**Hand-over note: visit to the regional mountain rescue authority**

They want a camera-piloted, heavy-lift quadcopter to fly ropes, radios and medical kit to people on ledges. It goes to framework tender at 300 a year. This is a premium product: lift and repair count for more than price, but the bid must price every spare.

**Load.** Battery and load together weigh 6.9 kg and are strapped on top with two 20 mm straps. The rotors must lift at least twice the take-off weight, also at the end of a pack. Without battery the craft may weigh 2.3 kg.

**Storage.** It travels ready to fly, antennas fitted and battery off, in a case drawer 950 x 950 mm and 110 mm high.

**What they already own**
- Eight-cell lithium packs: 29.6 V nominal, 26.4 V when spent, XT60 plug (60 A continuous, 180 A for seconds).
- Digital video: a camera 14 mm wide with M2 side screws, and a transmitter on a 25.5 mm square of M2 holes. The pilot must be able to set the view by hand from level to at least 25 degrees up.

So that other suppliers' spares fit, the tender fixes two patterns: motors on four M3 screws on a 25 mm circle, and flight controllers on a 30.5 mm square, M3.

**Use.** Dry weather, dusty ground, take-off and landing on a flat board. Rotors will brush twigs, and a light touch should not wreck a propeller. A volunteer must be able to change a damaged propeller with hand keys, without opening the motor.

**Our side.** We are a small drone workshop. We hold no carbon-fibre stock, and there is money for only a few small moulds. Assembly is by hand at one bench.

The designer's answer:

**What each rotor must lift**

I allow 2.2 kg for the craft. With 6.9 kg on top it takes off at 9.1 kg, or 89 N: 22.3 N a rotor in hover, and 44.6 N for the twofold thrust. I set the motor's rating at 48 N and its peak at 53 N. All four at peak load the craft with 212 / 89 = 2.38 g, so the top plate must hold 6.9 x 9.81 x 2.38 = 161 N.

**Four discs in a 950 mm drawer**

Large, slow discs hover on the least power, but the drawer limits them. With 84 mm between discs, 17-inch propellers take 2 x 432 + 84 = 948 mm, which leaves 1 mm a side. I take 15-inch propellers (381 mm) with the motors 465 mm apart: 846 mm overall.

The smaller disc needs more blade. Two blades of this shape would have to turn about 1.4 times as fast as four for the same thrust: 10,900 rpm instead of 7,700, with tips at 217 m/s instead of 154. Four slower blades are quieter.

**Blades that give way**

A one-piece propeller passes a knock straight to its hub and is scrap once chipped. It would also need two moulds 381 mm across. Instead each blade turns on its own post, 17 mm from the shaft, and can swing about 82 degrees either way before it meets its neighbour's root. Spinning pulls it straight. An O-ring in each root, squeezed by a fifth, holds it when still.

A blade weighs about 10.5 g with its centre of mass some 78 mm out, so at 8,100 rpm it pulls 0.0105 x 0.078 x 848² = 590 N. The 6 mm post, bored for M3, takes this at 2.2 mm height: 590 x 2.2 / 19.9 = 65 MPa, about an eighth of the yield of 7075 aluminium; the post's sharp foot still needs a radius and a fatigue sum. The blades are glass-filled nylon, whose bending and fatigue must be worked out before moulds are ordered. Each hand needs one mould, for a piece only about 183 mm long.

The four screws that hold the hub to the motor stand between the roots. A 2 mm key reaches them through notches in the upper hub plate, so the balanced propeller comes off whole.

**The motor**

The propeller should take about 1.02 N m at 48 N and 7,700 rpm. An outrunner of 380 rpm/V gives 0.0251 N m an ampere, so 41 A is just enough; 45 A gives the 1.13 N m peak. With 0.17 ohm in the circuit, rated thrust needs 7,700/380 + 41 x 0.17 = 27 V. A spent pack has only 26.4 V, and 44.6 N needs about 26 V at some 150 A. That allows the pack only about 3 milliohm, so the twofold thrust will hardly survive to the end: the stator needs a winding with more rpm per volt.

The stator is 42 x 14 mm. Fourteen magnets sit in a mild steel ring on a spoked aluminium cap. The two 686 bearings are shielded against dust. A screw and cupped washer clamp both inner rings, with a 10 mm spacer between, against the cap. Lift therefore passes through the lower bearing into a solid shoulder of the base, not through glue. The spacer's length and both shoulders are held to ±0.02 mm so that the screw does not load the balls; their worst sum, 0.06 mm, has yet to be compared with the bearings' end play.

Air passes the cap's windows, the windings, the base's vents and a grille under the mount.

**Arms: tube or flat bar**

At peak thrust the arm bends over the 207 mm from clamp to motor: 53 x 0.207 = 11 N m. An 18 x 15 mm tube has a section modulus of 296 mm³, which gives 37 MPa. A flat arm as wide as the 29 mm plate lobe would need 7.8 mm thickness for the same stress. That is nearly three times the section area with less than half the stiffness, and the wires would lie outside. The tube wins.

Phenolic laminate, with a bending strength of roughly 100 MPa, has nothing to spare where the lock screws' holes can treble the stress, and at 7 GPa the motor end would rise 53 x 207³ / (3 x 7,000 x 2,668) = 8 mm at peak. With about 0.3 kg on the end, the arm would swing at some 23 Hz, too soft for full-load service. Carbon fibre of the same sizes is several times as strong and about eight times as stiff, which gives 1 mm and 23 x √8 = 65 Hz. We hold none in stock, so tube and sheet are bought in for arms, plates and cheeks.

At the root, a split aluminium block 28 mm long grips the tube with six M2.5 screws from each side. Two M3 screws stop the tube turning and end flush with its bore, which stays free for the motor wires. At the motor, a slit sleeve grips 36 mm of tube with two pinch screws and a peg.

**A body 25 mm deep**

Two 2.5 mm plates, 25 mm apart, hold the root blocks and twelve posts. Side slots 44 mm long take both 20 mm straps, which pass under the top plate and above the electronics. As the load rides on top and landings are on a board, there are no legs; the craft rests on its belly screws.

The camera hangs between two carbon cheeks, and a second screw in an arc slot limits tilt to 0 to 30 degrees. An upright 110 mm video whip would stand about 123 mm high, too tall for the drawer. Raked aft at 45 degrees it ends at 95 mm, outside the propeller discs.

**Current, heat and wires**

A loaded hover takes about 1,420 W: 48 A at 29.6 V and 54 A from a spent pack, within the plug's 60 A. All four drives at peak take about 176 A, close to the 180 A burst limit, so the flight controller holds the sum below 180 A.

Battery leads are 10 AWG. A distribution board feeds four speed controllers, one before each arm root, through 12 AWG pairs. Each controller sheds about 7 W at the motor's rating through a gap pad into an aluminium channel. Three 14 AWG wires run in each tube through a grommet. The flight controller rides on rubber on the 30.5 mm stack.

**Making 300 a year**

- Plates and cheeks are routed from carbon sheet, which needs no tooling. Carbon dust conducts and is bad for the lungs, so it is drawn off at router, saw and drill. Edges that touch straps or wires are rounded by hand.
- Tubes and the speed controllers' channels are sawn and drilled.
- Clamps and mounts are milled from 6061 and hubs from 7075; hub plates are laser-cut. Posts and motor parts are turned, then milled where needed.
- Only three pieces justify moulds: two blade hands, at 2,400 each a year, and the mount cover, at 1,200.
- The antenna holder is printed; the circuit boards are etched and fitted with their parts.
- Stators, magnets, bearings, camera, radios and screws are bought.

**Assembly and service**

Bells, motors, arms and propellers are built aside, and the bells and propellers are balanced. Trays, posts, lower clamps and board spacers go on the bottom plate, screwed from below. The distribution board, speed controllers, video unit, receiver and antennas follow. Then the arms are laid in, the upper clamps set and the wires soldered. The flight controller, camera and top plate close the body, and the propellers go on last. Changing an arm is slow: the top plate comes off with 36 screws, which loosens all four arms, and three wires are unsoldered. The arm then lifts off the lower lock screw. As repair counts for more than price, this stays open: the motor wires need plugs, and the clamps screws that hold without the top plate.

**Check against the brief**

- 6.9 kg at twice the weight: not shown. At 29.6 V, an estimated 192 N against 178 N leaves 8%, to be measured on a thrust stand. At the end of a pack, where its voltage sags under load, a miss is likely until the winding changes. Thrust there and the top plate's sag under 161 N are to be tested.
- Mass: not shown. Pieces of about 2.09 kg and wires of 0.11 kg make 2.2 kg; the small parts on the boards must stay within the 0.1 kg that is left. To be added up from the parts lists and weighed.
- Drawer: met, 846 mm of 950 wide and 95 mm of 110 high.
- Pack, plug and straps: the straps fit, 40 mm in 44 mm slots. Hover takes up to 54 A of 60, barely a tenth to spare and less as the pack sags, so it must be measured before release. At 176 A of 180 the burst has little to spare, so the flight controller's limit is to be tested.
- Camera and transmitter fit: met, 14 mm between the cheeks and M2 on a 25.5 mm square; tilt 0 to 30 degrees, where 25 is asked. Setting it by hand against the screws' grip is to be tested.
- Motor and flight controller patterns: met, M3 on a 25 mm circle and a 30.5 mm square.
- Propeller change with hand keys: met, four screws and a 2 mm key; their thread lock must be renewed.
- Twig strikes: to be tested.
- Dust and board landings: bearings are shielded; to be tested. The lowest screw under each arm clears the board by only about 2 mm.
- Volume: no process here is stretched by 300 a year; bench hours to be tested.
- Price and spares: missed so far, as nothing is costed. The bid needs a price for each spare, worked out from suppliers' quotes, carbon included, and our bench hours.

A trade-off I accept: the boards are open, so rain grounds the craft. Two hazards stay open. One failed motor brings it down, so the manual must forbid flight above people: the craft comes in to a ledge from the side and lands clear of them, and they wait until its rotors stand still. We must ask the authority whether its ledges leave that room. The motor supply has no fuse, as is usual on such craft, since one that blew in flight would bring it down; a short there can burn until the plug is pulled. A fuse in each speed controller's feed, which would cost only a motor already lost, has to be worked out. Full-load service still waits for stiffness and control tests of the arms. Carbon adds two things to be tested: radio range, as it shields and the control antenna lies 6 mm behind the plates, and vibration, as the arms swing at 65 Hz, once a turn of the rotors in hover at about 5 kg. A light load brings it there, so the arms need a stiffer tube, which swings above the 88 Hz of full-load hover.

design.py (build123d, millimetres) builds the pieces and their assembly, and ends with product, the parts list, where each made piece names the folder of its shop programs. Its other words: bodies: what moves as one, the first standing still; joins: how the copies of a body hold; joints: a tree, each at 0 in the pose drawn; holds_by: the pair that keeps a setting, or hand, or load; stops: copies that meet at the end of a range; cables: drawn only; order: each copy with the way it comes from, and how far; show: about six seconds of the product at work; in_place: wound, tied or threaded where it sits; carries: the load of its use; yearly: how many are made in a year; spec: the ratings, loads, sizes and flows of such a product; drives: what moves each axis; tools: tool points with their payload; balances: it walks, flies, swims or balances; tolerances: datums, sizes and fits that matter, by piece. Part 1 of 2:

FILE: design.py
"""Tube-arm FPV quadcopter with four-blade folding propellers. The nose points to -y."""
import math
from functools import cache

from build123d import *


# ---- Layout
MOTOR_SPACING = 465
REACH = MOTOR_SPACING / math.sqrt(2)  # centre to motor axis
ARMS = {"rear left": 45, "rear right": 135, "front right": 225, "front left": 315}
HANDS = (1, -1, 1, -1)  # 1 turns anticlockwise from above
ROTOR_SET = (-2, 1, -5, 5)
BLADE_SET = ((3, -3, -2, 1), (0, -2, -1, 3), (3, -1, 3, 1), (3, -1, -2, 1))
CAMERA_SET = 5
LEAD_IN = 0.3

# ---- Fasteners
NUT = (5.5, 2.4, 4)  # ISO 10511 M3: key, height of the flats, height
BUTTON = {2.5: (4.7, 1.4, 1.5), 3: (5.7, 1.65, 2)}  # ISO 7380: head diameter, head height, key
CAP = {2: (3.8, 2, 1.5), 3: (5.5, 3, 2.5)}  # ISO 4762
SUNK_D, SUNK_H = 6.72, 1.86  # ISO 10642 M3
M2, M25, M3 = 2, 2.5, 3
CLEAR = {M2: 2.2, M25: 2.7, M3: 3.2}
PITCH = {M2: 0.4, M25: 0.45, M3: 0.5}

# ---- Body plates
PLATE_T, GAP = 2.5, 25
BELLY = BUTTON[M25][1]  # the craft rests on its screw heads
FLOOR = BELLY + PLATE_T
ROOF = FLOOR + GAP
DECK = ROOF + PLATE_T
ARM_Z = FLOOR + GAP / 2
NOSE_X, NOSE_Y = 31, 117
WAIST_X, WAIST_Y, WAIST_R = 76.5, 37, 10
LOBE_END, LOBE_W, BAY_R = 122, 29, 16
LOBE_HOLE = 9
SLOT_L, SLOT_W, SLOT_R = 44, 11, 3
STRAP_X, WINDOW_X, WINDOW_W = 55.5, 17.5, 18
SLANT_AT, SLANT_L, SLANT_ANGLE, SLANT_R = (45.5, 65), 26, 24, 4.5
PATTERN_Y, PATTERN, PATTERN_HOLE, PATTERN_SLOT = 66, 24, 5.5, (20, 7)
NOSE_NOTCH, TAIL_NOTCH = (7, 9.5, 5), (9, 15, 3.5)  # half width, depth, end radius
POST_D, POST_EDGE, POST_THREAD, POST_DRILL = 4, 0.15, 6.5, 8
END_POST = (12.2, 112.5)
POSTS = [(sx * x, sy * y) for x, y in ((69.5, 35), (45, 97), END_POST) for sx in (1, -1) for sy in (1, -1)]

# ---- Arms
TUBE_D, TUBE_WALL = 18, 1.5
CLAMP_L, CLAMP_R, CLAMP_GAP, CLAMP_MOUTH = 28, 2.5, 0.4, 0.5
PEG_L = 5  # lock and peg screws end flush with the tube's bore, which stays free for the wires
CLAMP_H = (GAP - CLAMP_GAP) / 2
CLAMP_AT = LOBE_END - CLAMP_L / 2
CLAMP_SCREWS = [(x, y) for x in (-10, 0, 10) for y in (-12, 12)]
CUP_D, CUP_WALL, CUP_H = 53, 2, 18
LUG_X, LUG_Y, LUG_R, LUG_BLEND = 19, 21, 3, 3
LUGS = [(sx * LUG_X, sy * LUG_Y) for sx in (1, -1) for sy in (1, -1)]
LUG_THREAD = 7.5
GUSSET_ANGLE, GUSSET_RIM, GUSSET_DEEP, GUSSET_Y, GUSSET_R = 26, 1.5, 4, 9, 1.6
SLEEVE_D, SLEEVE_END, RIDGE_END = 22, -65, -27
SOCKET_D, SOCKET_END, WIRE_WAY = TUBE_D + 0.12, -29, 14  # takes a tube 0.1 over size; the slit closes on one 0.1 under
KEEL_W, KEEL_Z = 10, -13  # rib under the sleeve for pinch screws and peg
SLIT_W, SLIT_SAW, SLIT_END, SLIT_TOP = 1, 32, -52, -8
PINCH_X, PINCH_Z, PINCH_SPOT = (-61, -54), -11, 4.2
PEG_X, PEG_SPOT, PEG_Z = -36, 6, TUBE_WALL - TUBE_D / 2 - PEG_L
TUBE_START = LOBE_END - CLAMP_L
TUBE_L = REACH + SOCKET_END - TUBE_START
COVER_T, COVER_BLEND = 1.4, 0.4
GRILLE_IN, GRILLE_OUT, GRILLE_WEB, GRILLE_BARS, GRILLE_R = 7, 21.5, 3, 6, 1.5  # twice the area of the motor's vents
GROMMET_BORE, GROMMET_L, GROMMET_LIP, GROMMET_GRIP = 12, 5, 1.5, 0.5

# ---- Motor, class 4214; heights from its mounting face
MOTOR_Z = ARM_Z + CUP_H / 2 + PLATE_T
BASE_D, BASE_T, BASE_PCD = 44, 4, 25
VENT_IN, VENT_OUT, VENT_WEB, VENT_R = 11.5, 19.5, 9, 2.1
SHAFT_HOLE = 12
BEARING_BORE, BEARING_D, BEARING_W, INNER_RING_D, ABUT_D = 6, 13, 5, 8.2, 7.4  # 686ZZ, and the largest shoulder for its inner ring
BEARING_SEAT = BEARING_D - 0.014  # N7
STEM_D, STEM_BORE, SHOULDER_D = 17, 11.5, 20
STATOR_D, STATOR_H, STATOR_Z, TEETH = 42, 14, 6.5, 12
STATOR_TOP = STATOR_Z + STATOR_H
YOKE_D, TOOTH_W, SHOE_T, SLOT_MOUTH = 22.4, 3, 1.4, 2
COIL_IN, COIL_OUT, COIL_GAP, END_TURN = 11.6, 19, 0.5, 2
BEARING_Z = (0.5, STATOR_TOP - BEARING_W)
BELL_D, RING_BORE, RING_Z, RING_TOP = 49, 45.4, 5.5, 23.5
MAGNETS, MAGNET_ARC, AIR_GAP = 14, 21, 0.3
COMB_H, COMB_PLAY = 1.5, 0.25  # teeth on the cap space the magnets; the play is in degrees, a side
GLUE_LINE, SHAFT_PRESS, SHAFT_PLAY = 0.04, 0.025, 0.008
CAP_TOP, CAP_UNDER, CAP_BEVEL, SPIGOT_BORE = 25.5, 23, 1.3, 43
BOSS_D, BOSS_Z, SEAT_Z = 21, 21.5, 28
SPOKES, SPOKE_W, WINDOW_IN, WINDOW_OUT, WINDOW_R = 6, 3.2, 11.5, 21, 1.6
SHAFT_END, SHAFT_THREAD, SHAFT_DRILL, SHAFT_CENTRE = -0.3, 6.5, 8, 3.3
HEAD_D, HEAD_H, PILOT_D, BORE_LEAD = 7, 2, 6.96, 0.2  # the shaft's head is the hub's pilot
SLIP_D = BEARING_BORE + 0.1
RING_SPACER_D, RING_SPACER_L, RING_SPACER_STEP = STEM_BORE - 0.5, BEARING_Z[1] - BEARING_Z[0] - BEARING_W, 0.6
RING_SPACER_BAND = 0.02  # plus or minus, on the spacer and on each shoulder: the clamped bearings keep their end play
THRUST_D, THRUST_FLOOR, THRUST_DEEP = 8, 1.2, 1.3  # the cupped washer stays 0.5 off the shaft's end
THRUST_Z = BEARING_Z[0] - THRUST_DEEP - THRUST_FLOOR

# ---- Propeller, 15 x 7
PIVOT_R, ROOT_R, ROOT_T, BLADES = 17, 9, 4.4, 4
HUB_T, HUB_PLATE_T, HUB_PCD = 3, 2.5, 15
HUB_NOTCH, PLATE_NOTCH = 3.5, 1.8
PIVOT_D, PIVOT_PLAY, WASHER_D, WASHER_T = 6, 0.2, 12, 0.5
BLADE_PLAY, FRICTION_CORD, RECESS_D, RECESS_DEEP = 0.2, 1.5, 9.6, 1  # an O-ring in each root, squeezed by a fifth against the hub plate
PIVOT_H = ROOT_T + WASHER_T + BLADE_PLAY
HUB_Z = MOTOR_Z + SEAT_Z
BLADE_Z = HUB_Z + HUB_T + WASHER_T + ROOT_T / 2
TONGUE_END, TONGUE_R, TONGUE_BLEND = 41, 4.5, 0.8
BLADE_EDGE, CAMBER = 0.6, 0.04
# radius, leading edge y and z, trailing edge y and z, thickness
BLADE_ROWS = [
    (21, 6.5, 0, -6.5, 0, 2.4), (25, 8.2, 0, -8.1, -0.1, 2.7), (30, 9.5, 0.1, -9, -1.4, 3), (36, 11, 0.7, -10.6, -3.8, 3.2),
    (43, 12.4, 1.4, -13, -6.2, 3.2), (51, 13, 2, -14.9, -7.6, 3.2), (61, 13.3, 2.4, -14.4, -7.2, 3), (75, 13.7, 2.6, -12.3, -5.7, 2.8),
    (92, 14.1, 2.8, -9.8, -4.1, 2.6), (110, 14.5, 3.1, -7.4, -2.6, 2.3), (128, 14.9, 3.5, -5.2, -1.1, 2.1), (145, 15.3, 3.8, -3.2, 0.2, 1.9),
    (158, 15.6, 4.1, -1.9, 1, 1.7), (168, 15.6, 4.4, -1.2, 1.6, 1.6), (175, 13.9, 4.4, -1, 2, 1.5), (181, 10.1, 4.1, -1.1, 2.3, 1.3),
    (186, 5.4, 3.6, -1.2, 2.6, 1.1), (190.5, 0.4, 3.1, -1.4, 2.9, 0.8)]
AEROFOIL = [(0, 0), (0.05, 0.58), (0.17, 0.92), (0.35, 1), (0.56, 0.83), (0.78, 0.48), (1, 0)]  # share of chord, share of thickness
FOLD_AHEAD, FOLD_BACK = 82, 83.5  # a blade meets its neighbour's root

# ---- Camera
CAMERA_W, CAMERA_BACK, CAMERA_FRONT, LENS_D, LENS_END = 14, 9, 3, 13, 12.5  # nano size, 14 wide
CAMERA_Y, CAMERA_Z, TILT = -117, 20.5, 30
LOCK_R = 5  # tilt lock screw in its arc slot
CHEEK_T, CHEEK_BACK, CHEEK_TIP, CHEEK_HOLE = 2, -94, (-134, 18), 2.1
CHEEK_X = (CAMERA_W + CHEEK_T) / 2
TAB_Y, TAB_L, TAB_PLAY, RELIEF_R = -102, 8, 0.2, 1.1

# ---- Electronics
STACK, STACK_HOLE, SPOT_D, SPOT_DEEP = 30.5, 4, 6.5, 0.7  # 30.5 x 30.5 M3 stack
SPACER_KEY, LOW_SPACER, HIGH_SPACER, SCREW_FREE = 5.5, 3, 6, 7.5  # no copper within SCREW_FREE round a screw
POWER_W, POWER_L, POWER_R, POWER_T = 58, 74, 22, 2  # distribution board
POWER_Z = FLOOR + LOW_SPACER
BATTERY_LAND, BATTERY_HOLE = (7.5, 29), 3.5
FEED_AT, FEED_Y, FEED_HOLE = 14, 6, 2.8  # along and across each arm
HARNESS_Y, BRANCH_SOCKET = -27.5, (25.6, 3.6)
CAN_D, CAN_L, CAN_Y, CAN_PITCH, CAN_LEAD, CAN_HOLE, CAN_HOLE_Y = 18, 40, -38, 7.5, 0.8, 1, -33.5  # bulk capacitor
CAN_Z, CAN_TIE_Y = FLOOR + CAN_D / 2, CAN_Y - CAN_L / 2
ESC_L, ESC_W, ESC_T, ESC_AT, BOARD_R = 50, 36, 2, 65, 3
ESC_SCREWS = [(-3, 14.2), (-3, -14.2)]
FEED_X, PHASE_X, PHASE_Y, PHASE_HOLE, SIGNAL_SOCKET = -20.8, 10.1, (-11.6, 0, 11.6), 2, (-12, 14.3)
TRAY_W, TRAY_H, TRAY_WALL = 40, 15, 1.5  # stock channel
PAD_L, PAD_W, PAD_X = 22, 34, 12.5  # under the bridges
ESC_Z = FLOOR + TRAY_WALL + LOW_SPACER
FC_W, FC_T, DAMPER_D, DAMPER_LIP = 48, 1.6, 6.5, 1.2
FC_Z = POWER_Z + POWER_T + HIGH_SPACER + DAMPER_LIP
VIDEO_SOCKET_X, RADIO_SOCKET = -5, (20.5, -3)
VIDEO_W, VIDEO_H, VIDEO_Y, VIDEO_HOLES = 33, 10, 78, 25.5  # 25.5 x 25.5 M2
RECEIVER, RECEIVER_AT = (12, 18, 3.5), (27, 72)
DIPOLE_L, DIPOLE_Y, DIPOLE_Z, DIPOLE_HUB = 112, 123, 12, (5, 11)
DIPOLE_WIRE, DIPOLE_CONE, CLIP_CHEEK, CLIP_GRIP, CLIP_BARB = 1.3, 3, 2, 0.1, 0.6
WHIP_L, WHIP_D, WHIP_FOOT, WHIP_CAP = 110, 3.2, (6, 14), (12, 16)
WHIP_AT, WHIP_RAKE, WHIP_SEAT = (21, 113, 13.5), 45, 11
HOLDER_WALL, HOLDER_BAR, HOLDER_PLAY, COAX_HOLE = 1.6, (5, 20), 0.2, 3
LEAD_D, FEED_D, PHASE_D = 5, 4, 3.5  # 10, 12 and 14 AWG
LEAD_Z, TIE_W, TIE_T, TIE_HEAD, TIE_SLOT = 19.5, 2.5, 1, (5, 4.7, 3.6), (5, 2.2)
SADDLE_L, SADDLE_T, TIE_Y = 6, 2, END_POST[1] - (HOLDER_BAR[0] + TIE_HEAD[1]) / 2
PLUG_W, PLUG_T, PLUG_L, PLUG_PINS = 15.6, 8.2, 22, 7.2  # XT60
PLUG_AT, PLUG_RISE, PLUG_YAW = (-9, 163.5, 27), 42, 12

UP = (Align.CENTER, Align.CENTER, Align.MIN)
DOWN = (Align.CENTER, Align.CENTER, Align.MAX)


def polar(radius, angle):
    return radius * math.cos(math.radians(angle)), radius * math.sin(math.radians(angle))


def on_arm(angle, along, across=0.0):
    """x and y of a point given along and across an arm."""
    c, s = polar(1, angle)
    return along * c - across * s, along * s + across * c


def rounded(corners):
    """A face through (x, y, corner radius)."""
    with BuildSketch() as shape:
        Polygon(*[c[:2] for c in corners], align=None)
        for x, y, radius in corners:
            if radius:
                fillet(shape.vertices().sort_by_distance((x, y, 0))[0], radius)
    return shape.sketch


def turned(profile):
    """A solid of revolution about z through (radius, z)."""
    with BuildPart() as solid:
        with BuildSketch(Plane.XZ):
            Polygon(*profile, align=None)
        revolve(axis=Axis.Z)
    return solid.part


def spoked(inner, outer, web, count, corner, start=0):
    """The windows of a wheel, between straight spokes."""
    with BuildSketch() as windows:
        Circle(outer)
        Circle(inner, mode=Mode.SUBTRACT)
        with PolarLocations(outer / 2, count, start):
            Rectangle(outer + 1, web, mode=Mode.SUBTRACT)
        fillet(windows.vertices(), corner)
    return windows.sketch


# ---------------------------------------------------------------- Body
ROOT_SCREWS = [on_arm(a, CLAMP_AT + x, y) for a in ARMS.values() for x, y in CLAMP_SCREWS]
STACK_SCREWS = [(sx * STACK / 2, sy * STACK / 2) for sx in (1, -1) for sy in (1, -1)]
TRAY_SCREWS = [on_arm(a, ESC_AT + x, y) for a in ARMS.values() for x, y in ESC_SCREWS]
VIDEO_SCREWS = [(sx * VIDEO_HOLES / 2, VIDEO_Y + sy * VIDEO_HOLES / 2) for sx in (1, -1) for sy in (1, -1)]


@cache
def plate_face():
    """What both plates share: outline, strap slots, lock screw holes and the cheeks' slots."""
    bay = on_arm(45, (NOSE_X + NOSE_Y) / math.sqrt(2), LOBE_W / 2)
    quarter = [(WAIST_X, WAIST_Y, WAIST_R), (*on_arm(45, LOBE_END, -LOBE_W / 2), 1), (*on_arm(45, LOBE_END, LOBE_W / 2), 1), (*bay, BAY_R), (NOSE_X, NOSE_Y, 3)]
    half = quarter + [(-x, y, r) for x, y, r in reversed(quarter)]
    outline = rounded(half + [(-x, -y, r) for x, y, r in half])
    with BuildSketch() as face:
        add(outline)
        with GridLocations(2 * STRAP_X, 0, 2, 1):
            RectangleRounded(SLOT_W, SLOT_L, SLOT_R, mode=Mode.SUBTRACT)
        with PolarLocations(CLAMP_AT, 4, 45):
            Circle(LOBE_HOLE / 2, mode=Mode.SUBTRACT)
        with Locations((CHEEK_X, TAB_Y), (-CHEEK_X, TAB_Y)):
            SlotCenterToCenter(TAB_L - 0.7, CHEEK_T + TAB_PLAY, rotation=90, mode=Mode.SUBTRACT)
    return face.sketch


def notch(half, deep, radius):
    """A round-ended V in the plate's +y edge."""
    centre = NOSE_Y - deep + radius
    lean = math.atan2(half, deep - radius) - math.asin(radius / math.hypot(half, deep - radius))
    return rounded([(0, centre - radius / math.sin(lean), radius), (half + math.tan(lean), NOSE_Y + 1, 0), (-half - math.tan(lean), NOSE_Y + 1, 0)])


def make_top_plate():
    shared, nose, tail = plate_face(), notch(*NOSE_NOTCH), notch(*TAIL_NOTCH)
    with BuildPart() as plate:
        with BuildSketch():
            add(shared)
            add(tail, mode=Mode.SUBTRACT)
            add(nose, rotation=180, mode=Mode.SUBTRACT)
            with GridLocations(2 * WINDOW_X, 0, 2, 1):
                RectangleRounded(WINDOW_W, SLOT_L, SLOT_R, mode=Mode.SUBTRACT)
            with Locations([Location((sx * SLANT_AT[0], sy * SLANT_AT[1]), sx * sy * SLANT_ANGLE) for sx in (1, -1) for sy in (1, -1)]):
                RectangleRounded(SLOT_W, SLANT_L, SLANT_R, mode=Mode.SUBTRACT)
            with GridLocations(0, 2 * PATTERN_Y, 1, 2):
                RectangleRounded(*PATTERN_SLOT, 2.5, mode=Mode.SUBTRACT)
                with GridLocations(PATTERN, PATTERN, 2, 2):
                    Circle(PATTERN_HOLE / 2, mode=Mode.SUBTRACT)
        extrude(amount=PLATE_T)
        with Locations(ROOT_SCREWS + POSTS):
            Hole(CLEAR[M25] / 2)
    return plate.part


def make_bottom_plate():
    shared = plate_face()
    with BuildPart() as plate:
        extrude(shared, amount=PLATE_T, dir=(0, 0, 1))
        with BuildSketch(), Locations((0, CAN_TIE_Y)), GridLocations(CAN_D + TIE_T, 0, 2, 1):  # for the capacitor's tie
            SlotOverall(*TIE_SLOT, rotation=90)
        extrude(amount=PLATE_T, mode=Mode.SUBTRACT)
        with Locations(ROOT_SCREWS + POSTS):
            Hole(CLEAR[M25] / 2)
        for places, size in ((STACK_SCREWS + TRAY_SCREWS, M3), (VIDEO_SCREWS, M2)):  # spot-faced, so that the heads clear the ground
            with Locations(places):
                Hole(CLEAR[size] / 2)
                Cylinder(SPOT_D / 2, SPOT_DEEP, align=UP, mode=Mode.SUBTRACT)
    return plate.part


def make_post():
    with BuildPart() as post:
        Cylinder(POST_D / 2, GAP, align=UP)
        chamfer(post.edges().filter_by(GeomType.CIRCLE), POST_EDGE)
        with Locations(Plane.XY.offset(GAP), -Plane.XY):
            Hole(M25 / 2, POST_THREAD)
            Hole((M25 - PITCH[M25]) / 2, POST_DRILL - 0.4)
    return post.part


def make_cheek():
    """Lies flat: x is the craft's y, y its height."""
    outline = rounded([(CHEEK_BACK, FLOOR, 1), (CHEEK_BACK, ROOF, 1), (-NOSE_Y - 1.5, ROOF, 1), (*CHEEK_TIP, 3), (-NOSE_Y, FLOOR, 1)])
    with BuildPart() as cheek:
        with BuildSketch():
            add(outline)
            with Locations((TAB_Y, ARM_Z)):
                Rectangle(TAB_L, GAP + 2 * PLATE_T)
                with GridLocations(TAB_L + 2 * RELIEF_R, GAP, 2, 2):
                    Circle(RELIEF_R, mode=Mode.SUBTRACT)
            with Locations((CAMERA_Y, CAMERA_Z)):
                Circle(CHEEK_HOLE / 2, mode=Mode.SUBTRACT)
            with BuildLine(mode=Mode.PRIVATE) as arc:
                CenterArc((CAMERA_Y, CAMERA_Z), LOCK_R, -90 - TILT, TILT)
            SlotArc(arc.line.edge(), CHEEK_HOLE, mode=Mode.SUBTRACT)
        extrude(amount=CHEEK_T)
    return cheek.part


WHIP = Pos(*WHIP_AT) * Rot(WHIP_RAKE - 90, 0, 0)


def dipole_hub(less=0.0):
    """Radius and place along the T antenna, from its middle to the end of a cone."""
    return [((DIPOLE_HUB[0] - less) / 2, DIPOLE_HUB[1] / 2), ((DIPOLE_WIRE - less) / 2, DIPOLE_HUB[1] / 2 + DIPOLE_CONE)]


def make_antenna_holder():
    """Slips over the tail posts and carries both antennas; the battery leads are tied to its saddle"""
    post_x, post_y = END_POST
    clip_d, clip_w = DIPOLE_HUB
    socket_r = (WHIP_FOOT[0] + HOLDER_PLAY) / 2
    seat, mouth = ([(r, -z) for r, z in reversed(half)] + half for half in (dipole_hub(CLIP_GRIP), dipole_hub(CLIP_GRIP + CLIP_BARB)))
    cradle = turned([(0, seat[0][1]), *seat, (0, seat[-1][1])])
    with BuildPart() as holder:
        with Locations((post_x, post_y, FLOOR), (-post_x, post_y, FLOOR)):
            Cylinder(POST_D / 2 + HOLDER_PLAY + HOLDER_WALL, GAP - HOLDER_PLAY, align=UP)
        with Locations((0, post_y, FLOOR)):
            Box(2 * post_x, *HOLDER_BAR, align=UP)
        with Locations((0, post_y - HOLDER_BAR[0] / 2 - SADDLE_L, LEAD_Z - LEAD_D / 2)):
            Box(2 * LEAD_D, SADDLE_L, SADDLE_T, align=(Align.CENTER, Align.MIN, Align.MAX))
            Box(2 * LEAD_D, HOLDER_WALL, SADDLE_T + TIE_T, align=(Align.CENTER, Align.MIN, Align.MAX))  # keeps the tie on
        # The clip closes on the hub, and its cheeks bear on the hub's cones
        with BuildSketch(Plane.YZ):
            SlotCenterPoint(((post_y + DIPOLE_Y + 4) / 2, DIPOLE_Z), (DIPOLE_Y, DIPOLE_Z), clip_d + 2 * HOLDER_WALL)
            with Locations((DIPOLE_Y + clip_d / 2 - 0.3, DIPOLE_Z)):
                Rectangle(clip_d, 2 * clip_d, align=(Align.MIN, Align.CENTER), mode=Mode.SUBTRACT)
        extrude(amount=clip_w / 2 + CLIP_CHEEK, both=True)
        add(Pos(0, DIPOLE_Y, DIPOLE_Z) * Rot(0, 90, 0) * cradle, mode=Mode.SUBTRACT)
        with BuildSketch(Plane.XZ.offset(-DIPOLE_Y)):
            Polygon(*[(x, DIPOLE_Z + side * r) for side in (-1, 1) for r, x in mouth[::-side]], align=None)
        extrude(amount=-clip_d, mode=Mode.SUBTRACT)
        with Locations(Plane.XZ.offset(-post_y)), Locations((0, DIPOLE_Z)):
            Hole(COAX_HOLE / 2)
        with Locations(WHIP * Pos(0, 0, -HOLDER_WALL)):
            Cylinder(socket_r + HOLDER_WALL, WHIP_SEAT + HOLDER_WALL, align=UP)
            Box(WHIP_AT[0] - post_x, 2 * socket_r, WHIP_SEAT / 2, align=(Align.MAX, Align.CENTER, Align.MIN))
            Cylinder(COAX_HOLE / 2, HOLDER_WALL, align=UP, mode=Mode.SUBTRACT)
        with Locations(WHIP):
            Cylinder(socket_r, WHIP_SEAT, align=UP, mode=Mode.SUBTRACT)
        with BuildSketch(Plane.XZ.offset(-post_y)), Locations((0, LEAD_Z)):
            SlotCenterToCenter(LEAD_D, LEAD_D + 2 * HOLDER_PLAY)
        extrude(amount=HOLDER_BAR[0] / 2, both=True, mode=Mode.SUBTRACT)
        with Locations((post_x, post_y), (-post_x, post_y)):
            Hole(POST_D / 2 + HOLDER_PLAY)
    return holder.part


# ---------------------------------------------------------------- Arms
def clamp_half(screw_d):
    """The tube's axis is x; the half lies below it."""
    with BuildPart() as half:
        with BuildSketch(Plane.XY.offset(-GAP / 2)):
            RectangleRounded(CLAMP_L, LOBE_W, CLAMP_R)
        extrude(amount=CLAMP_H)
        with Locations(Plane.YZ):
            Hole(TUBE_D / 2)
        with Locations(Plane.YZ.offset(CLAMP_L / 2), -Plane.YZ.offset(-CLAMP_L / 2)):
            Cone(TUBE_D / 2, TUBE_D / 2 + CLAMP_MOUTH, CLAMP_MOUTH, align=DOWN, mode=Mode.SUBTRACT)
        with Locations(CLAMP_SCREWS):
            Hole(screw_d / 2)
        Hole(M3 / 2)
    return half.part


def make_lower_clamp():
    return clamp_half(M25)


def make_upper_clamp():
    return clamp_half(CLEAR[M25])


TUBE_LOCK, TUBE_PEG = CLAMP_AT - TUBE_START, REACH + PEG_X - TUBE_START


def make_arm_tube():
    with BuildPart() as tube:
        with BuildSketch(Plane.YZ):
            Circle(TUBE_D / 2)
            Circle(TUBE_D / 2 - TUBE_WALL, mode=Mode.SUBTRACT)
        extrude(amount=TUBE_L)
        with Locations((TUBE_LOCK, 0, 0)):
            Hole(CLEAR[M3] / 2)
        with Locations((TUBE_PEG, 0, 0)):
            Cylinder(CLEAR[M3] / 2, TUBE_D, align=DOWN, mode=Mode.SUBTRACT)
    return tube.part


@cache
def cup_face():
    """The cup with its four lugs: the outline of motor plate and cover too."""
    to_lug, to_blend = math.hypot(LUG_X, LUG_Y), CUP_D / 2 + LUG_BLEND
    spread = math.degrees(math.acos((to_lug ** 2 + to_blend ** 2 - (LUG_R + LUG_BLEND) ** 2) / (2 * to_lug * to_blend)))
    with BuildSketch() as face:
        Circle(CUP_D / 2)
        for x, y in LUGS:
            blends = [polar(to_blend, math.degrees(math.atan2(y, x)) + side * spread) for side in (1, -1)]
            with BuildLine():
                feet = [Vector(centre) * (CUP_D / 2 / to_blend) for centre in blends]
                necks = [Vector(x, y) + (Vector(centre) - Vector(x, y)) * (LUG_R / (LUG_R + LUG_BLEND)) for centre in blends]
                RadiusArc(feet[0], necks[0], -LUG_BLEND)
                ThreePointArc(necks[0], Vector(x, y) * (1 + LUG_R / to_lug), necks[1])
                RadiusArc(necks[1], feet[1], -LUG_BLEND)
                Line(feet[1], feet[0])
            make_face()
    return face.sketch


def gusset_face(inset=0.0):
    """The wedge whose flanks run from the inner lugs into the sleeve."""
    dx, dy = polar(LUG_R - inset, 90 + GUSSET_ANGLE)
    x, y = dx - LUG_X, dy + LUG_Y
    tip = x - (y - 4) / math.tan(math.radians(GUSSET_ANGLE))
    return rounded([(x, y, 0), (tip, 4, 0), (tip, -4, 0), (x, -y, 0), (-LUG_X, -LUG_Y + 5, 0), (-LUG_X, LUG_Y - 5, 0)])


@cache
def gusset_pockets():
    wedge = gusset_face(GUSSET_RIM)
    with BuildSketch() as pockets:
        add(wedge)
        Rectangle(-4 * SLEEVE_END, 2 * GUSSET_Y, mode=Mode.SUBTRACT)
        Circle(CUP_D / 2 + 0.5, mode=Mode.SUBTRACT)
        with Locations((-LUG_X - LUG_R - 0.5, 0)):
            Rectangle(CUP_D, CUP_D, align=(Align.MIN, Align.CENTER), mode=Mode.SUBTRACT)
        fillet(pockets.vertices(), GUSSET_R)
    return pockets.sketch


def make_motor_mount():
    """The motor's axis is z, the tube's is x."""
    cup, wedge, pockets = cup_face(), gusset_face(), gusset_pockets()
    mouth = Plane.YZ.offset(SLEEVE_END)
    with BuildPart() as mount:
        with BuildSketch():
            add(cup)
            add(wedge)
        extrude(amount=CUP_H / 2, both=True)
        with BuildSketch(mouth):
            Circle(SLEEVE_D / 2)
            Rectangle(KEEL_W, -KEEL_Z, align=(Align.CENTER, Align.MAX))
        extrude(amount=RIDGE_END - SLEEVE_END)
        Hole(CUP_D / 2 - CUP_WALL)
        extrude(pockets.moved(Pos(0, 0, CUP_H / 2)), amount=GUSSET_DEEP, dir=(0, 0, -1), mode=Mode.SUBTRACT)
        with Locations(mouth):
            Cylinder(SOCKET_D / 2, SOCKET_END - SLEEVE_END, align=UP, mode=Mode.SUBTRACT)
            Cylinder(WIRE_WAY / 2, -SLEEVE_END, align=UP, mode=Mode.SUBTRACT)
            Cone(SOCKET_D / 2 + LEAD_IN, SOCKET_D / 2, LEAD_IN, align=UP, mode=Mode.SUBTRACT)
        with BuildSketch(Plane.XZ):
            SlotCenterPoint((SLEEVE_END, SLIT_TOP - SLIT_SAW / 2), (SLIT_END, SLIT_TOP - SLIT_SAW / 2), SLIT_SAW)
        extrude(amount=SLIT_W / 2, both=True, mode=Mode.SUBTRACT)
        with Locations(Plane.XZ), Locations([(x, PINCH_Z) for x in PINCH_X]):
            Hole(M2 / 2, KEEL_W)
            Cylinder(CLEAR[M2] / 2, KEEL_W, align=DOWN, mode=Mode.SUBTRACT)
            with Locations((0, 0, -KEEL_W / 2)):
                Cylinder(PINCH_SPOT / 2, KEEL_W, align=DOWN, mode=Mode.SUBTRACT)
        with Locations((PEG_X, 0, 0)):
            Cylinder(M3 / 2, -KEEL_Z, align=DOWN, mode=Mode.SUBTRACT)
        with Locations((PEG_X, 0, PEG_Z)):
            Cylinder(PEG_SPOT / 2, PEG_L, align=DOWN, mode=Mode.SUBTRACT)
        with Locations(Plane.XY.offset(CUP_H / 2), -Plane.XY.offset(-CUP_H / 2)), Locations(LUGS):
            Cylinder(M25 / 2, LUG_THREAD, align=DOWN, mode=Mode.SUBTRACT)
        with Locations(LUGS):
            Hole((M25 - PITCH[M25]) / 2)
    return mount.part


def base_vents():
    return spoked(VENT_IN, VENT_OUT, VENT_WEB, 4, VENT_R, 45)


BASE_SCREWS = [polar(BASE_PCD / 2, 45 + 90 * k) for k in range(4)]  # M3 on a 25 circle


def make_motor_plate():
    cup, vents = cup_face(), base_vents()
    with BuildPart() as plate:
        with BuildSketch():
            add(cup)
            add(vents, mode=Mode.SUBTRACT)  # for air and the phase wires
        extrude(amount=PLATE_T)
        Hole(SHAFT_HOLE / 2)
        with Locations(LUGS):
            Hole(CLEAR[M25] / 2)
        with Locations(BASE_SCREWS):
            Hole(CLEAR[M3] / 2)
    return plate.part


def make_mount_cover():
    """A grille under the cup, for the motor's cooling air; a lip centres it"""
    cup, lip = cup_face(), CUP_D / 2 - CUP_WALL - COVER_BLEND
    windows = spoked(GRILLE_IN, GRILLE_OUT, GRILLE_WEB, GRILLE_BARS, GRILLE_R)
    with BuildPart() as cover:
        extrude(cup, amount=COVER_T, dir=(0, 0, -1))
        Cone(lip, lip - 0.1, COVER_T, align=UP)
        Cone(lip - 1.1, lip - 1, COVER_T, align=UP, mode=Mode.SUBTRACT)
        fillet(cover.edges().filter_by(GeomType.CIRCLE).filter_by(lambda e: e.radius < lip + 0.01 and e.length > CUP_D).group_by(Axis.Z)[0], COVER_BLEND)
        with Locations(LUGS):
            Hole(CLEAR[M25] / 2)
        extrude(windows, amount=COVER_T, dir=(0, 0, -1), mode=Mode.SUBTRACT)
    return cover.part


# ---------------------------------------------------------------- Motor
def make_motor_base():
    vents, stem, seat, c = base_vents(), (STEM_D - GLUE_LINE) / 2, BEARING_SEAT / 2, LEAD_IN
    low, high = BEARING_Z[0] + BEARING_W, BEARING_Z[1]
    blank = turned([
        (seat + c, 0), (BASE_D / 2 - c, 0), (BASE_D / 2, c), (BASE_D / 2, BASE_T - c), (BASE_D / 2 - c, BASE_T), (SHOULDER_D / 2, BASE_T), (SHOULDER_D / 2, STATOR_Z),
        (stem, STATOR_Z), (stem, STATOR_TOP - c), (stem - c, STATOR_TOP), (seat + c, STATOR_TOP), (seat, STATOR_TOP - c), (seat, high),
        (STEM_BORE / 2, high), (STEM_BORE / 2, low), (seat, low), (seat, c)])
    with BuildPart() as base:
        add(blank)
        extrude(vents, amount=BASE_T, dir=(0, 0, 1), mode=Mode.SUBTRACT)
        with Locations(BASE_SCREWS):
            Hole(M3 / 2)
    return base.part


def make_stator_core():
    with BuildPart() as core:
        with BuildSketch(Plane.XY.offset(STATOR_Z)):
            Circle(STATOR_D / 2)
            Circle(STATOR_D / 2 - SHOE_T, mode=Mode.SUBTRACT)
            with PolarLocations(STATOR_D / 2, TEETH, 180 / TEETH):
                Rectangle(4 * SHOE_T, SLOT_MOUTH, mode=Mode.SUBTRACT)
            with PolarLocations((STATOR_D - SHOE_T) / 4, TEETH):
                Rectangle((STATOR_D - SHOE_T) / 2, TOOTH_W)
            Circle(YOKE_D / 2)
            Circle(STEM_D / 2, mode=Mode.SUBTRACT)
        extrude(amount=STATOR_H)
        chamfer(core.edges().filter_by(GeomType.CIRCLE).filter_by(lambda e: e.radius < STEM_D / 2 + 0.01), LEAD_IN)
    return core.part


def make_winding():
    """Twelve coils, and the ring of wire that links them."""
    with BuildPart() as coil:
        for radius in (COIL_IN, COIL_OUT):
            with BuildSketch(Plane.YZ.offset(radius)), Locations((0, STATOR_Z + STATOR_H / 2)):
                RectangleRounded(2 * radius * math.tan(math.pi / TEETH) - COIL_GAP, STATOR_H + 2 * END_TURN, END_TURN)
        loft(ruled=True)
        with Locations((COIL_IN, 0, STATOR_Z)):
            Box(STATOR_D, TOOTH_W, STATOR_H, align=UP, mode=Mode.SUBTRACT)
    with BuildPart() as winding:
        with PolarLocations(0, TEETH):
            add(coil.part)
        with Locations((0, 0, STATOR_Z - END_TURN + 0.4)):
            Cylinder(COIL_IN + 1.5, 1, align=UP)
            Cylinder(COIL_IN - 0.6, 1, align=UP, mode=Mode.SUBTRACT)
    return winding.part


def make_flux_ring():
    """Its skirt below the magnets takes the balancing putty."""
    bore, c = RING_BORE / 2, LEAD_IN
    return turned([(bore, RING_Z + c), (bore + c, RING_Z), (BELL_D / 2 - c, RING_Z), (BELL_D / 2, RING_Z + c), (BELL_D / 2, RING_TOP), (bore + c, RING_TOP), (bore, RING_TOP - c)])


def make_magnet():
    with BuildPart() as magnet:
        with BuildSketch(Plane.XZ), Locations((STATOR_D / 2 + AIR_GAP, STATOR_Z)):
            Rectangle((RING_BORE - GLUE_LINE - STATOR_D) / 2 - AIR_GAP, STATOR_H + COMB_H, align=Align.MIN)
        revolve(axis=Axis.Z, revolution_arc=MAGNET_ARC)
    return magnet.part


HUB_SCREWS = [polar(HUB_PCD / 2, 45 + 90 * k) for k in range(4)]  # between the blades' roots; the key goes through the hub plate's notches


def cap_windows():
    return spoked(WINDOW_IN, WINDOW_OUT, SPOKE_W, SPOKES, WINDOW_R, 10)


def magnet_seat():
    """The gap between two teeth of the cap's comb."""
    inner, outer = SPIGOT_BORE / 2 - 2, BELL_D / 2 + 1
    first, last = -COMB_PLAY, MAGNET_ARC + COMB_PLAY
    return [polar(inner, first), polar(outer, first), polar(outer, last), polar(inner, last)]


def make_bell_cap():
    windows, spigot, bore, c = cap_windows(), (RING_BORE - GLUE_LINE) / 2, BEARING_BORE / 2, LEAD_IN
    blank = turned([
        (bore, STATOR_TOP), (ABUT_D / 2, STATOR_TOP), (ABUT_D / 2, BOSS_Z), (BOSS_D / 2, BOSS_Z), (BOSS_D / 2, CAP_UNDER), (SPIGOT_BORE / 2, CAP_UNDER),
        (SPIGOT_BORE / 2, STATOR_TOP), (spigot - c, STATOR_TOP), (spigot, STATOR_TOP + c), (spigot, RING_TOP), (BELL_D / 2, RING_TOP), (BELL_D / 2, CAP_TOP - CAP_BEVEL),
        (BELL_D / 2 - CAP_BEVEL, CAP_TOP), (BOSS_D / 2, CAP_TOP), (BOSS_D / 2, SEAT_Z - c), (BOSS_D / 2 - c, SEAT_Z), (bore + BORE_LEAD, SEAT_Z), (bore, SEAT_Z - BORE_LEAD)])
    with BuildPart() as cap:
        add(blank)
        extrude(windows, amount=SEAT_Z, dir=(0, 0, 1), mode=Mode.SUBTRACT)
        with BuildSketch(Plane.XY.offset(STATOR_TOP)), PolarLocations(0, MAGNETS):
            Polygon(*magnet_seat(), align=None)
        extrude(amount=COMB_H, mode=Mode.SUBTRACT)
        with Locations(HUB_SCREWS):
            Hole(M3 / 2)
    return cap.part


SHAFT_D, SHAFT_SEAT_D, SHAFT_SEAT_Z = BEARING_BORE - SHAFT_PLAY, BEARING_BORE + SHAFT_PRESS, STATOR_TOP + 0.5  # g6: the bell lifts out of its bearings


def make_motor_shaft():
    top, c = SEAT_Z + HEAD_H, LEAD_IN
    blank = turned([
        (0, SHAFT_END), (SHAFT_D / 2 - c, SHAFT_END), (SHAFT_D / 2, SHAFT_END + c), (SHAFT_D / 2, SHAFT_SEAT_Z), (SHAFT_SEAT_D / 2, SHAFT_SEAT_Z), (SHAFT_SEAT_D / 2, SEAT_Z),
        (PILOT_D / 2, SEAT_Z), (PILOT_D / 2, top - c), (PILOT_D / 2 - c, top), (0, top)])
    with BuildPart() as shaft:
        add(blank)
        with Locations(-Plane.XY.offset(SHAFT_END)):
            CounterSinkHole(M3 / 2, SHAFT_CENTRE / 2, SHAFT_THREAD, 60)
            Hole((M3 - PITCH[M3]) / 2, SHAFT_DRILL - 0.45)
    return shaft.part


def make_bearing_spacer():
    """Lies between the inner rings, as long as the base's shoulders are apart; the stem's bore centres it for the shaft."""
    with BuildPart() as spacer:
        Cylinder(ABUT_D / 2, RING_SPACER_L, align=UP)
        with Locations((0, 0, RING_SPACER_STEP)):
            Cylinder(RING_SPACER_D / 2, RING_SPACER_L - 2 * RING_SPACER_STEP, align=UP)
        Hole(SLIP_D / 2)
    return spacer.part


def make_shaft_washer():
    """Its rim carries the thrust: the shaft screw draws it, both inner rings and their spacer against the bell's nose."""
    with BuildPart() as washer:
        Cylinder(THRUST_D / 2, THRUST_FLOOR + THRUST_DEEP, align=UP)
        chamfer(washer.edges().sort_by(Axis.Z)[-1], (THRUST_D - ABUT_D) / 2)
        with Locations((0, 0, THRUST_FLOOR + THRUST_DEEP)):
            CounterBoreHole(CLEAR[M3] / 2, SLIP_D / 2, THRUST_DEEP)
    return washer.part


# ---------------------------------------------------------------- Propeller
PIVOTS = [polar(PIVOT_R, 360 / BLADES * k) for k in range(BLADES)]


def clover(notch_r):
    """Four round lobes, whose flanks aim at the centre and meet in round notches."""
    flank = math.degrees(math.asin(ROOT_R / PIVOT_R))
    to_lobe, to_notch = math.sqrt(PIVOT_R ** 2 - ROOT_R ** 2), notch_r / math.tan(math.radians(45 - flank))
    with BuildSketch() as face:
        with BuildLine():
            for a in range(0, 360, 90):
                Line(polar(to_notch, a - flank), polar(to_lobe, a - flank))
                ThreePointArc(polar(to_lobe, a - flank), polar(PIVOT_R + ROOT_R, a), polar(to_lobe, a + flank))
                Line(polar(to_lobe, a + flank), polar(to_notch, a + flank))
                ThreePointArc(polar(to_notch, a + flank), polar(math.hypot(to_notch, notch_r) - notch_r, a + 45), polar(to_notch, a + 90 - flank))
        make_face()
    return face.sketch


def hub_face():
    """The same lobes, with shallower notches that leave room for the countersinks."""
    half = PIVOT_R / math.sqrt(2)
    to_notch = half + math.sqrt((ROOT_R + HUB_NOTCH) ** 2 - half ** 2)
    touch = lambda lobe, notch: (Vector(polar(PIVOT_R, lobe)) * HUB_NOTCH + Vector(polar(to_notch, notch)) * ROOT_R) / (ROOT_R + HUB_NOTCH)
    with BuildSketch() as face:
        with BuildLine():
            for a in range(0, 360, 90):
                ThreePointArc(touch(a, a - 45), polar(PIVOT_R + ROOT_R, a), touch(a, a + 45))
                ThreePointArc(touch(a, a + 45), polar(to_notch - HUB_NOTCH, a + 45), touch(a + 90, a + 45))
        make_face()
    return face.sketch


def make_hub():
    outline = hub_face()
    with BuildPart() as hub:
        extrude(outline, amount=HUB_T, dir=(0, 0, 1))
        with Locations(Plane.XY.offset(HUB_T)):
            with Locations(PIVOTS):
                Cylinder(PIVOT_D / 2, PIVOT_H, align=UP)
            with Locations(HUB_SCREWS):
                CounterSinkHole(CLEAR[M3] / 2, SUNK_D / 2, counter_sink_angle=90)
        chamfer(hub.edges().group_by(Axis.Z)[-1], LEAD_IN)
        Hole(HEAD_D / 2)
        with Locations(PIVOTS):
            Hole(M3 / 2)
    return hub.part


def make_hub_plate():
    outline = clover(PLATE_NOTCH)
    with BuildPart() as plate:
        extrude(outline, amount=HUB_PLATE_T, dir=(0, 0, 1))
        with Locations(PIVOTS):
            Hole(CLEAR[M3] / 2)
    return plate.part


def blade_point(row, share, lift=0.0):
    """A point at that share of the chord, lifted off the camber line; the pivot is the origin."""
    radius, lead_y, lead_z, trail_y, trail_z, _ = row
    camber = CAMBER * (lead_y - trail_y) * min((radius - BLADE_ROWS[0][0]) / 30, 1)
    return radius - PIVOT_R, lead_y + (trail_y - lead_y) * share, lead_z + (trail_z - lead_z) * share + 4 * camber * share * (1 - share) + lift


def blade_section(row):
    back, face = ([blade_point(row, share, side * (BLADE_EDGE + (row[5] - BLADE_EDGE) * full) / 2) for share, full in AEROFOIL] for side in (1, -1))
    steps = list(range(len(AEROFOIL)))
    return Face(Wire([Edge.make_spline(back, parameters=steps), Edge.make_line(back[-1], face[-1]), Edge.make_spline(face[::-1], parameters=steps), Edge.make_line(face[0], back[0])]))


@cache
def make_blade_ccw():
    reach = TONGUE_END - TONGUE_R - PIVOT_R
    flank = math.degrees(math.acos((ROOT_R - TONGUE_R) / reach))
    (x0, y0), (x1, y1) = polar(ROOT_R, flank), polar(TONGUE_R, flank)
    sections = [blade_section(row) for row in BLADE_ROWS]
    with BuildPart() as blade:
        with BuildSketch():
            with BuildLine():
                ThreePointArc((x0, y0), (-ROOT_R, 0), (x0, -y0))
                Line((x0, -y0), (reach + x1, -y1))
                ThreePointArc((reach + x1, -y1), (reach + TONGUE_R, 0), (reach + x1, y1))
                Line((reach + x1, y1), (x0, y0))
            make_face()
        extrude(amount=ROOT_T / 2, both=True)
        fillet(blade.edges().filter_by(Plane.XY), TONGUE_BLEND)
        loft(sections)
        with Locations((0, 0, ROOT_T / 2)):
            CounterBoreHole((PIVOT_D + PIVOT_PLAY) / 2, RECESS_D / 2, RECESS_DEEP)
    return blade.part


def make_blade_cw():
    other = make_blade_ccw()
    with BuildPart() as blade:
        mirror(other, about=Plane.XZ)
    return blade.part


# ---------------------------------------------------------------- Boards
FEED_LANDS = [(side, on_arm(a, FEED_AT, side * FEED_Y)) for a in ARMS.values() for side in (-1, 1)]  # side -1 is plus


def make_distribution_board():
    """Shares the battery's current and the commands out to the four speed controllers"""
    with BuildPart() as board:
        with BuildSketch():
            RectangleRounded(POWER_W, POWER_L, POWER_R)
        extrude(amount=POWER_T)
        with Locations(STACK_SCREWS):
            Hole(CLEAR[M3] / 2)
        with Locations([at for _, at in FEED_LANDS]):
            Hole(FEED_HOLE / 2)
        with Locations((0, BATTERY_LAND[1])), GridLocations(2 * BATTERY_LAND[0], 0, 2, 1):
            Hole(BATTERY_HOLE / 2)
        with Locations((0, CAN_HOLE_Y)), GridLocations(CAN_PITCH, 0, 2, 1):
            Hole(CAN_HOLE / 2)
    return board.part


def make_controller_tray():
    """The speed controller's heat sink: a channel whose legs are its fins"""
    with BuildPart() as tray:
        with BuildSketch(Plane.YZ):
            Rectangle(TRAY_W, TRAY_H, align=(Align.CENTER, Align.MIN))
            with Locations((0, TRAY_WALL)):
                Rectangle(TRAY_W - 2 * TRAY_WALL, TRAY_H, align=(Align.CENTER, Align.MIN), mode=Mode.SUBTRACT)
        extrude(amount=ESC_L / 2, both=True)
        with Locations(ESC_SCREWS):
            Hole(CLEAR[M3] / 2)
    return tray.part


def make_speed_controller():
    """x points out along the arm"""
    with BuildPart() as board:
        with BuildSketch():
            RectangleRounded(ESC_L, ESC_W, BOARD_R)
        extrude(amount=ESC_T)
        with Locations(ESC_SCREWS):
            Hole(CLEAR[M3] / 2)
        with Locations((FEED_X, FEED_Y), (FEED_X, -FEED_Y)):
            Hole(FEED_HOLE / 2)
        with Locations([(PHASE_X, y) for y in PHASE_Y]):
            Hole(PHASE_HOLE / 2)
    return board.part


def make_flight_controller():
    with BuildPart() as board:
        with BuildSketch():
            RectangleRounded(FC_W, FC_W, BOARD_R)
        extrude(amount=FC_T)
        with Locations(STACK_SCREWS):
            Hole(STACK_HOLE / 2)
    return board.part


# ---------------------------------------------------------------- Bought parts
def sleeve(bore, outside, length, edge=0.0):
    with BuildPart() as part:
        Cylinder(outside / 2, length, align=UP)
        if edge:
            chamfer(part.edges().filter_by(GeomType.CIRCLE), edge)
        Hole(bore / 2)
    return part.part


def socketed(blank, top, key, deep):
    with BuildPart() as screw:
        add(blank)
        with BuildSketch(Plane.XY.offset(top)):
            RegularPolygon(key / 2, 6, major_radius=False)
        extrude(amount=-deep, mode=Mode.SUBTRACT)
    return screw.part


def shank(size, length):
    return [(0, -length), (0.38 * size, -length), (size / 2, 0.12 * size - length)]


def make_button_screw(size, length):
    head, high, key = BUTTON[size]
    with BuildPart() as blank:
        with BuildSketch(Plane.XZ):
            with BuildLine():
                Polyline((0.2 * head, high), (0, high), *shank(size, length), (size / 2, 0), (head / 2, 0), (head / 2, 0.15 * high))
                RadiusArc((0.2 * head, high), (head / 2, 0.15 * high), 0.55 * head)
            make_face()
        revolve(axis=Axis.Z)
    return socketed(blank.part, high, key, 0.65 * high)


def make_cap_screw(size, length):
    head, high, key = CAP[size]
    return socketed(turned([*shank(size, length), (size / 2, 0), (head / 2, 0), (head / 2, high - 0.2), (head / 2 - 0.2, high), (0, high)]), high, key, high / 2)


def make_sunk_screw(length):
    return socketed(turned([*shank(M3, length), (M3 / 2, -SUNK_H), (SUNK_D / 2, 0), (0, 0)]), 0, 2, 1.3)

def make_hexagon(size, key, flats, high):
    """A tapped spacer, or a nut whose collar rises above its flats."""
    with BuildPart() as nut:
        with BuildSketch():
            RegularPolygon(key / 2, 6, major_radius=False)
        extrude(amount=flats)
        Cylinder(key / 2 - 0.15, high, align=UP)
        Hole(size / 2)
    return nut.part


def make_o_ring(bore, cord):
    with BuildPart() as ring:
        Torus((bore + cord) / 2, cord / 2)
    return ring.part


def make_gap_pad():
    """Drawn as squeezed between board and tray."""
    with BuildPart() as pad:
        Box(PAD_L, PAD_W, LOW_SPACER, align=UP)
    return pad.part


def make_bulk_capacitor():
    """Lies along -y from its bung; the leads are bent down through the board."""
    reach, drop, bend = CAN_HOLE_Y - CAN_Y, CAN_Z - POWER_Z + 0.8, 1.5
    with BuildPart() as can:
        with Locations(Plane.XZ):
            Cylinder(CAN_D / 2, CAN_L, align=UP)
        fillet(can.edges().filter_by(GeomType.CIRCLE), 1)
        for x in (-CAN_PITCH / 2, CAN_PITCH / 2):
            with BuildLine() as lead:
                FilletPolyline((x, 0, 0), (x, reach, 0), (x, reach, -drop), radius=bend)
            with BuildSketch(Plane.XZ), Locations((x, 0)):
                Circle(CAN_LEAD / 2)
            sweep(path=lead.line)
    return can.part


def make_tie(wide, top, under):
    """Drawn tight round a bundle that runs along y, with round shoulders of radius top, and round what it lies on."""
    with BuildPart() as tie:
        for grow, mode in ((TIE_T, Mode.ADD), (0, Mode.SUBTRACT)):
            with BuildSketch(Plane.XZ):
                with GridLocations(wide - 2 * top, 0, 2 if wide > 2 * top else 1, 1):
                    Circle(top + grow)
                Rectangle(wide + 2 * grow, under + grow, align=(Align.CENTER, Align.MAX))
                if wide > 2 * top:
                    Rectangle(wide - 2 * top, 2 * (top + grow))
            extrude(amount=TIE_W / 2, both=True, mode=mode)
        with Locations((0, 0, top)):
            Box(*TIE_HEAD, align=UP)
    return tie.part


def make_lead_tie():
    return make_tie(2 * LEAD_D, LEAD_D / 2, LEAD_D / 2 + SADDLE_T)


def make_capacitor_tie():
    return make_tie(CAN_D, CAN_D / 2, CAN_D / 2 + PLATE_T)


def make_tube_grommet():
    bore, fit = GROMMET_BORE / 2, (TUBE_D + GROMMET_GRIP) / 2 - TUBE_WALL
    return turned([(bore, -GROMMET_LIP + 0.5), (bore + 0.5, -GROMMET_LIP), (TUBE_D / 2, -GROMMET_LIP), (TUBE_D / 2, 0), (fit, 0), (fit, GROMMET_L - 0.5), (fit - 0.5, GROMMET_L), (bore, GROMMET_L)])


def make_damper():
    top = FC_T + DAMPER_LIP
    return turned([(M3 / 2, -DAMPER_LIP), (DAMPER_D / 2, -DAMPER_LIP), (DAMPER_D / 2, 0), (STACK_HOLE / 2, 0), (STACK_HOLE / 2, FC_T), (DAMPER_D / 2, FC_T), (DAMPER_D / 2, top), (M3 / 2, top)])


CAMERA_THREAD = 3.5


def make_camera():
    """The tilt axis is x; it looks along -y."""
    with BuildPart() as camera:
        with BuildSketch(Plane.XZ.offset(-CAMERA_BACK)):
            RectangleRounded(CAMERA_W, CAMERA_W, 0.8)
        extrude(amount=CAMERA_BACK + CAMERA_FRONT)
        with Locations(Plane.XZ.offset(CAMERA_FRONT)):
            Cylinder(LENS_D / 2 - 1, LENS_END - CAMERA_FRONT, align=UP)
            Cylinder(LENS_D / 2, 2, align=UP)  # lock ring
        with Locations(Plane.XZ.offset(LENS_END)):
            Cylinder(LENS_D / 2, 4, align=DOWN)
            Cylinder(LENS_D / 2 - 2, 1, align=DOWN, mode=Mode.SUBTRACT)
        for side in (1, -1):
            with Locations([Plane((side * CAMERA_W / 2, 0, z), z_dir=(side, 0, 0)) for z in (0, -LOCK_R)]):
                Hole(M2 / 2, CAMERA_THREAD)
    return camera.part


def make_lens():
    with BuildPart() as lens:
        with Locations(Plane.XZ.offset(LENS_END - 1)):
            Cone(LENS_D / 2 - 2, LENS_D / 2 - 4.5, 0.9, align=UP)
    return lens.part


VIDEO_THREAD = 4.5


def make_video_unit():
    with BuildPart() as unit:
        with BuildSketch():
            RectangleRounded(VIDEO_W, VIDEO_W, 2.5)
        extrude(amount=VIDEO_H)
        with Locations((0, 0, VIDEO_H)), GridLocations(3, 0, 7, 1):
            Box(1.5, VIDEO_W, 1.5, align=DOWN, mode=Mode.SUBTRACT)  # cooling fins
        with GridLocations(VIDEO_HOLES, VIDEO_HOLES, 2, 2):
            Cylinder(M2 / 2, VIDEO_THREAD, align=UP, mode=Mode.SUBTRACT)
    return unit.part


def make_receiver():
    with BuildPart() as unit:
        Box(*RECEIVER, align=UP)
        fillet(unit.edges().filter_by(Axis.Y), 0.8)
    return unit.part


def make_dipole():
    half = [*dipole_hub(), (DIPOLE_WIRE / 2, DIPOLE_L / 2 - 11), (1.2, DIPOLE_L / 2 - 9), (1.2, DIPOLE_L / 2 - 1), (0.6, DIPOLE_L / 2), (0, DIPOLE_L / 2)]
    return turned([(r, -z) for r, z in reversed(half)] + half)


def make_whip_antenna():
    """The radiator sits in the cap, on a stalk of stiff coaxial cable."""
    (foot_d, foot_l), (cap_d, cap_l) = WHIP_FOOT, WHIP_CAP
    neck = WHIP_L - cap_l
    return turned([(0, 0), (foot_d / 2 - LEAD_IN, 0), (foot_d / 2, LEAD_IN), (foot_d / 2, foot_l), (WHIP_D / 2, foot_l + 3), (WHIP_D / 2, neck - 3),
                   (cap_d / 2, neck), (cap_d / 2, WHIP_L - 1), (cap_d / 2 - 1, WHIP_L), (0, WHIP_L)])


def make_battery_plug():
    """XT60 with its sheath; the leads enter at z = 0."""
    w, t = PLUG_W / 2, PLUG_T / 2
    outline = rounded([(-w, -t, 0.8), (w - 2.6, -t, 0.8), (w, 2.6 - t, 0.8), (w, t - 2.6, 0.8), (w - 2.6, t, 0.8), (-w, t, 0.8)])
    with BuildPart() as plug:
        extrude(outline, amount=PLUG_L, dir=(0, 0, 1))
        with BuildSketch(Plane.XY.offset(PLUG_L)):
            add(outline)
            offset(amount=-0.7)
        extrude(amount=-8, mode=Mode.SUBTRACT)
        with Locations((0, 0, PLUG_L - 13)), GridLocations(0, PLUG_T, 1, 2):
            Box(8, 0.8, 6, mode=Mode.SUBTRACT)  # finger grips
        with GridLocations(PLUG_PINS, 0, 2, 1):
            Hole(3.5 / 2)
    return plug.part


def make_plug_pin():
    return turned([(0, 0), (1.75, 0), (1.75, PLUG_L - 2), (1.1, PLUG_L - 1), (0, PLUG_L - 1)])


# ---------------------------------------------------------------- Places
FLIP = Rot(180, 0, 0)
ARM_AT = [Rot(0, 0, angle) for angle in ARMS.values()]
CLAMPS = [arm * Pos(CLAMP_AT, 0, ARM_Z) for arm in ARM_AT]
MOUNTS = [arm * Pos(REACH, 0, ARM_Z) for arm in ARM_AT]
MOTORS = [arm * Pos(REACH, 0, MOTOR_Z) for arm in ARM_AT]
BELLS = [Pos(*polar(REACH, angle), MOTOR_Z) * Rot(0, 0, turn) for angle, turn in zip(ARMS.values(), ROTOR_SET)]
ROOTS = [[bell * Pos(*pivot, BLADE_Z - MOTOR_Z) * Rot(0, 0, 90 * k + swing) for k, (pivot, swing) in enumerate(zip(PIVOTS, swings))] for bell, swings in zip(BELLS, BLADE_SET)]
CAMERA = Pos(0, CAMERA_Y, CAMERA_Z) * Rot(-CAMERA_SET, 0, 0)
ESCS = [arm * Pos(ESC_AT, 0, ESC_Z) for arm in ARM_AT]
PLUG = Pos(*PLUG_AT) * Rot(0, 0, PLUG_YAW) * Rot(PLUG_RISE - 90, 0, 0)

if __name__ == "__main__":
    post, cheek, lower_clamp, upper_clamp, tube = make_post(), make_cheek(), make_lower_clamp(), make_upper_clamp(), make_arm_tube()
    mount, motor_plate, cover, grommet = make_motor_mount(), make_motor_plate(), make_mount_cover(), make_tube_grommet()
    base, core, winding, ring, magnet = make_motor_base(), make_stator_core(), make_winding(), make_flux_ring(), make_magnet()
    cap, shaft, ring_spacer, end_washer = make_bell_cap(), make_motor_shaft(), make_bearing_spacer(), make_shaft_washer()
    inner_ring, outer_ring = sleeve(BEARING_BORE, INNER_RING_D, BEARING_W), sleeve(INNER_RING_D + 0.2, BEARING_D, BEARING_W, LEAD_IN)
    hub, hub_plate, blade_ccw, blade_cw = make_hub(), make_hub_plate(), make_blade_ccw(), make_blade_cw()
    washer, friction_ring = sleeve(PIVOT_D + PIVOT_PLAY, WASHER_D, WASHER_T), make_o_ring(PIVOT_D, FRICTION_CORD)
    tray, pad, controller, damper, pin = make_controller_tray(), make_gap_pad(), make_speed_controller(), make_damper(), make_plug_pin()
    low_spacer, high_spacer, nut = make_hexagon(M3, SPACER_KEY, LOW_SPACER, LOW_SPACER), make_hexagon(M3, SPACER_KEY, HIGH_SPACER, HIGH_SPACER), make_hexagon(M3, *NUT)
    m25x8, m25x20, peg = make_button_screw(M25, 8), make_button_screw(M25, 20), make_button_screw(M3, PEG_L)
    m3x6, m3x14, m3x22 = make_button_screw(M3, 6), make_button_screw(M3, 14), make_button_screw(M3, 22)
    m2x5, pinch, pivot_screw, sunk = make_cap_screw(M2, 5), make_cap_screw(M2, 10), make_cap_screw(M3, 8), make_sunk_screw(8)
    assembly = Compound(children=[
        Pos(0, 0, BELLY) * make_bottom_plate(),  # Bottom plate-1
        Pos(0, 0, ROOF) * make_top_plate(),  # Top plate-1
        *[Pos(*at, FLOOR) * post for at in POSTS],  # Post
        *[Pos(*at, BELLY) * FLIP * m25x8 for at in POSTS + ROOT_SCREWS],  # Belly screw
        *[Pos(*at, DECK) * m25x8 for at in POSTS],  # Deck screw
        *[Pos(*at, DECK) * m25x20 for at in ROOT_SCREWS],  # Clamp screw
        *[at * lower_clamp for at in CLAMPS],  # Lower clamp
        *[at * FLIP * upper_clamp for at in CLAMPS],  # Upper clamp
        *[at * side * Pos(0, 0, GAP / 2) * peg for side in (Location(), FLIP) for at in CLAMPS],  # Lock screw
        *[at * Pos(TUBE_START, 0, ARM_Z) * tube for at in ARM_AT],  # Arm tube
        *[at * Pos(TUBE_START, 0, ARM_Z) * Rot(0, 90, 0) * grommet for at in ARM_AT],  # Tube grommet
        *[at * mount for at in MOUNTS],  # Motor mount
        *[at * Pos(x, KEEL_W / 2, PINCH_Z) * Rot(-90, 0, 0) * pinch for at in MOUNTS for x in PINCH_X],  # Pinch screw
        *[at * Pos(PEG_X, 0, PEG_Z) * FLIP * peg for at in MOUNTS],  # Peg screw
        *[at * Pos(0, 0, CUP_H / 2) * motor_plate for at in MOUNTS],  # Motor plate
        *[at * Pos(*lug) * m25x8 for at in MOTORS for lug in LUGS],  # Plate screw
        *[at * Pos(0, 0, -CUP_H / 2) * cover for at in MOUNTS],  # Mount cover
        *[at * Pos(*lug, -CUP_H / 2 - COVER_T) * FLIP * m25x8 for at in MOUNTS for lug in LUGS],  # Cover screw
        *[at * base for at in MOTORS],  # Motor base
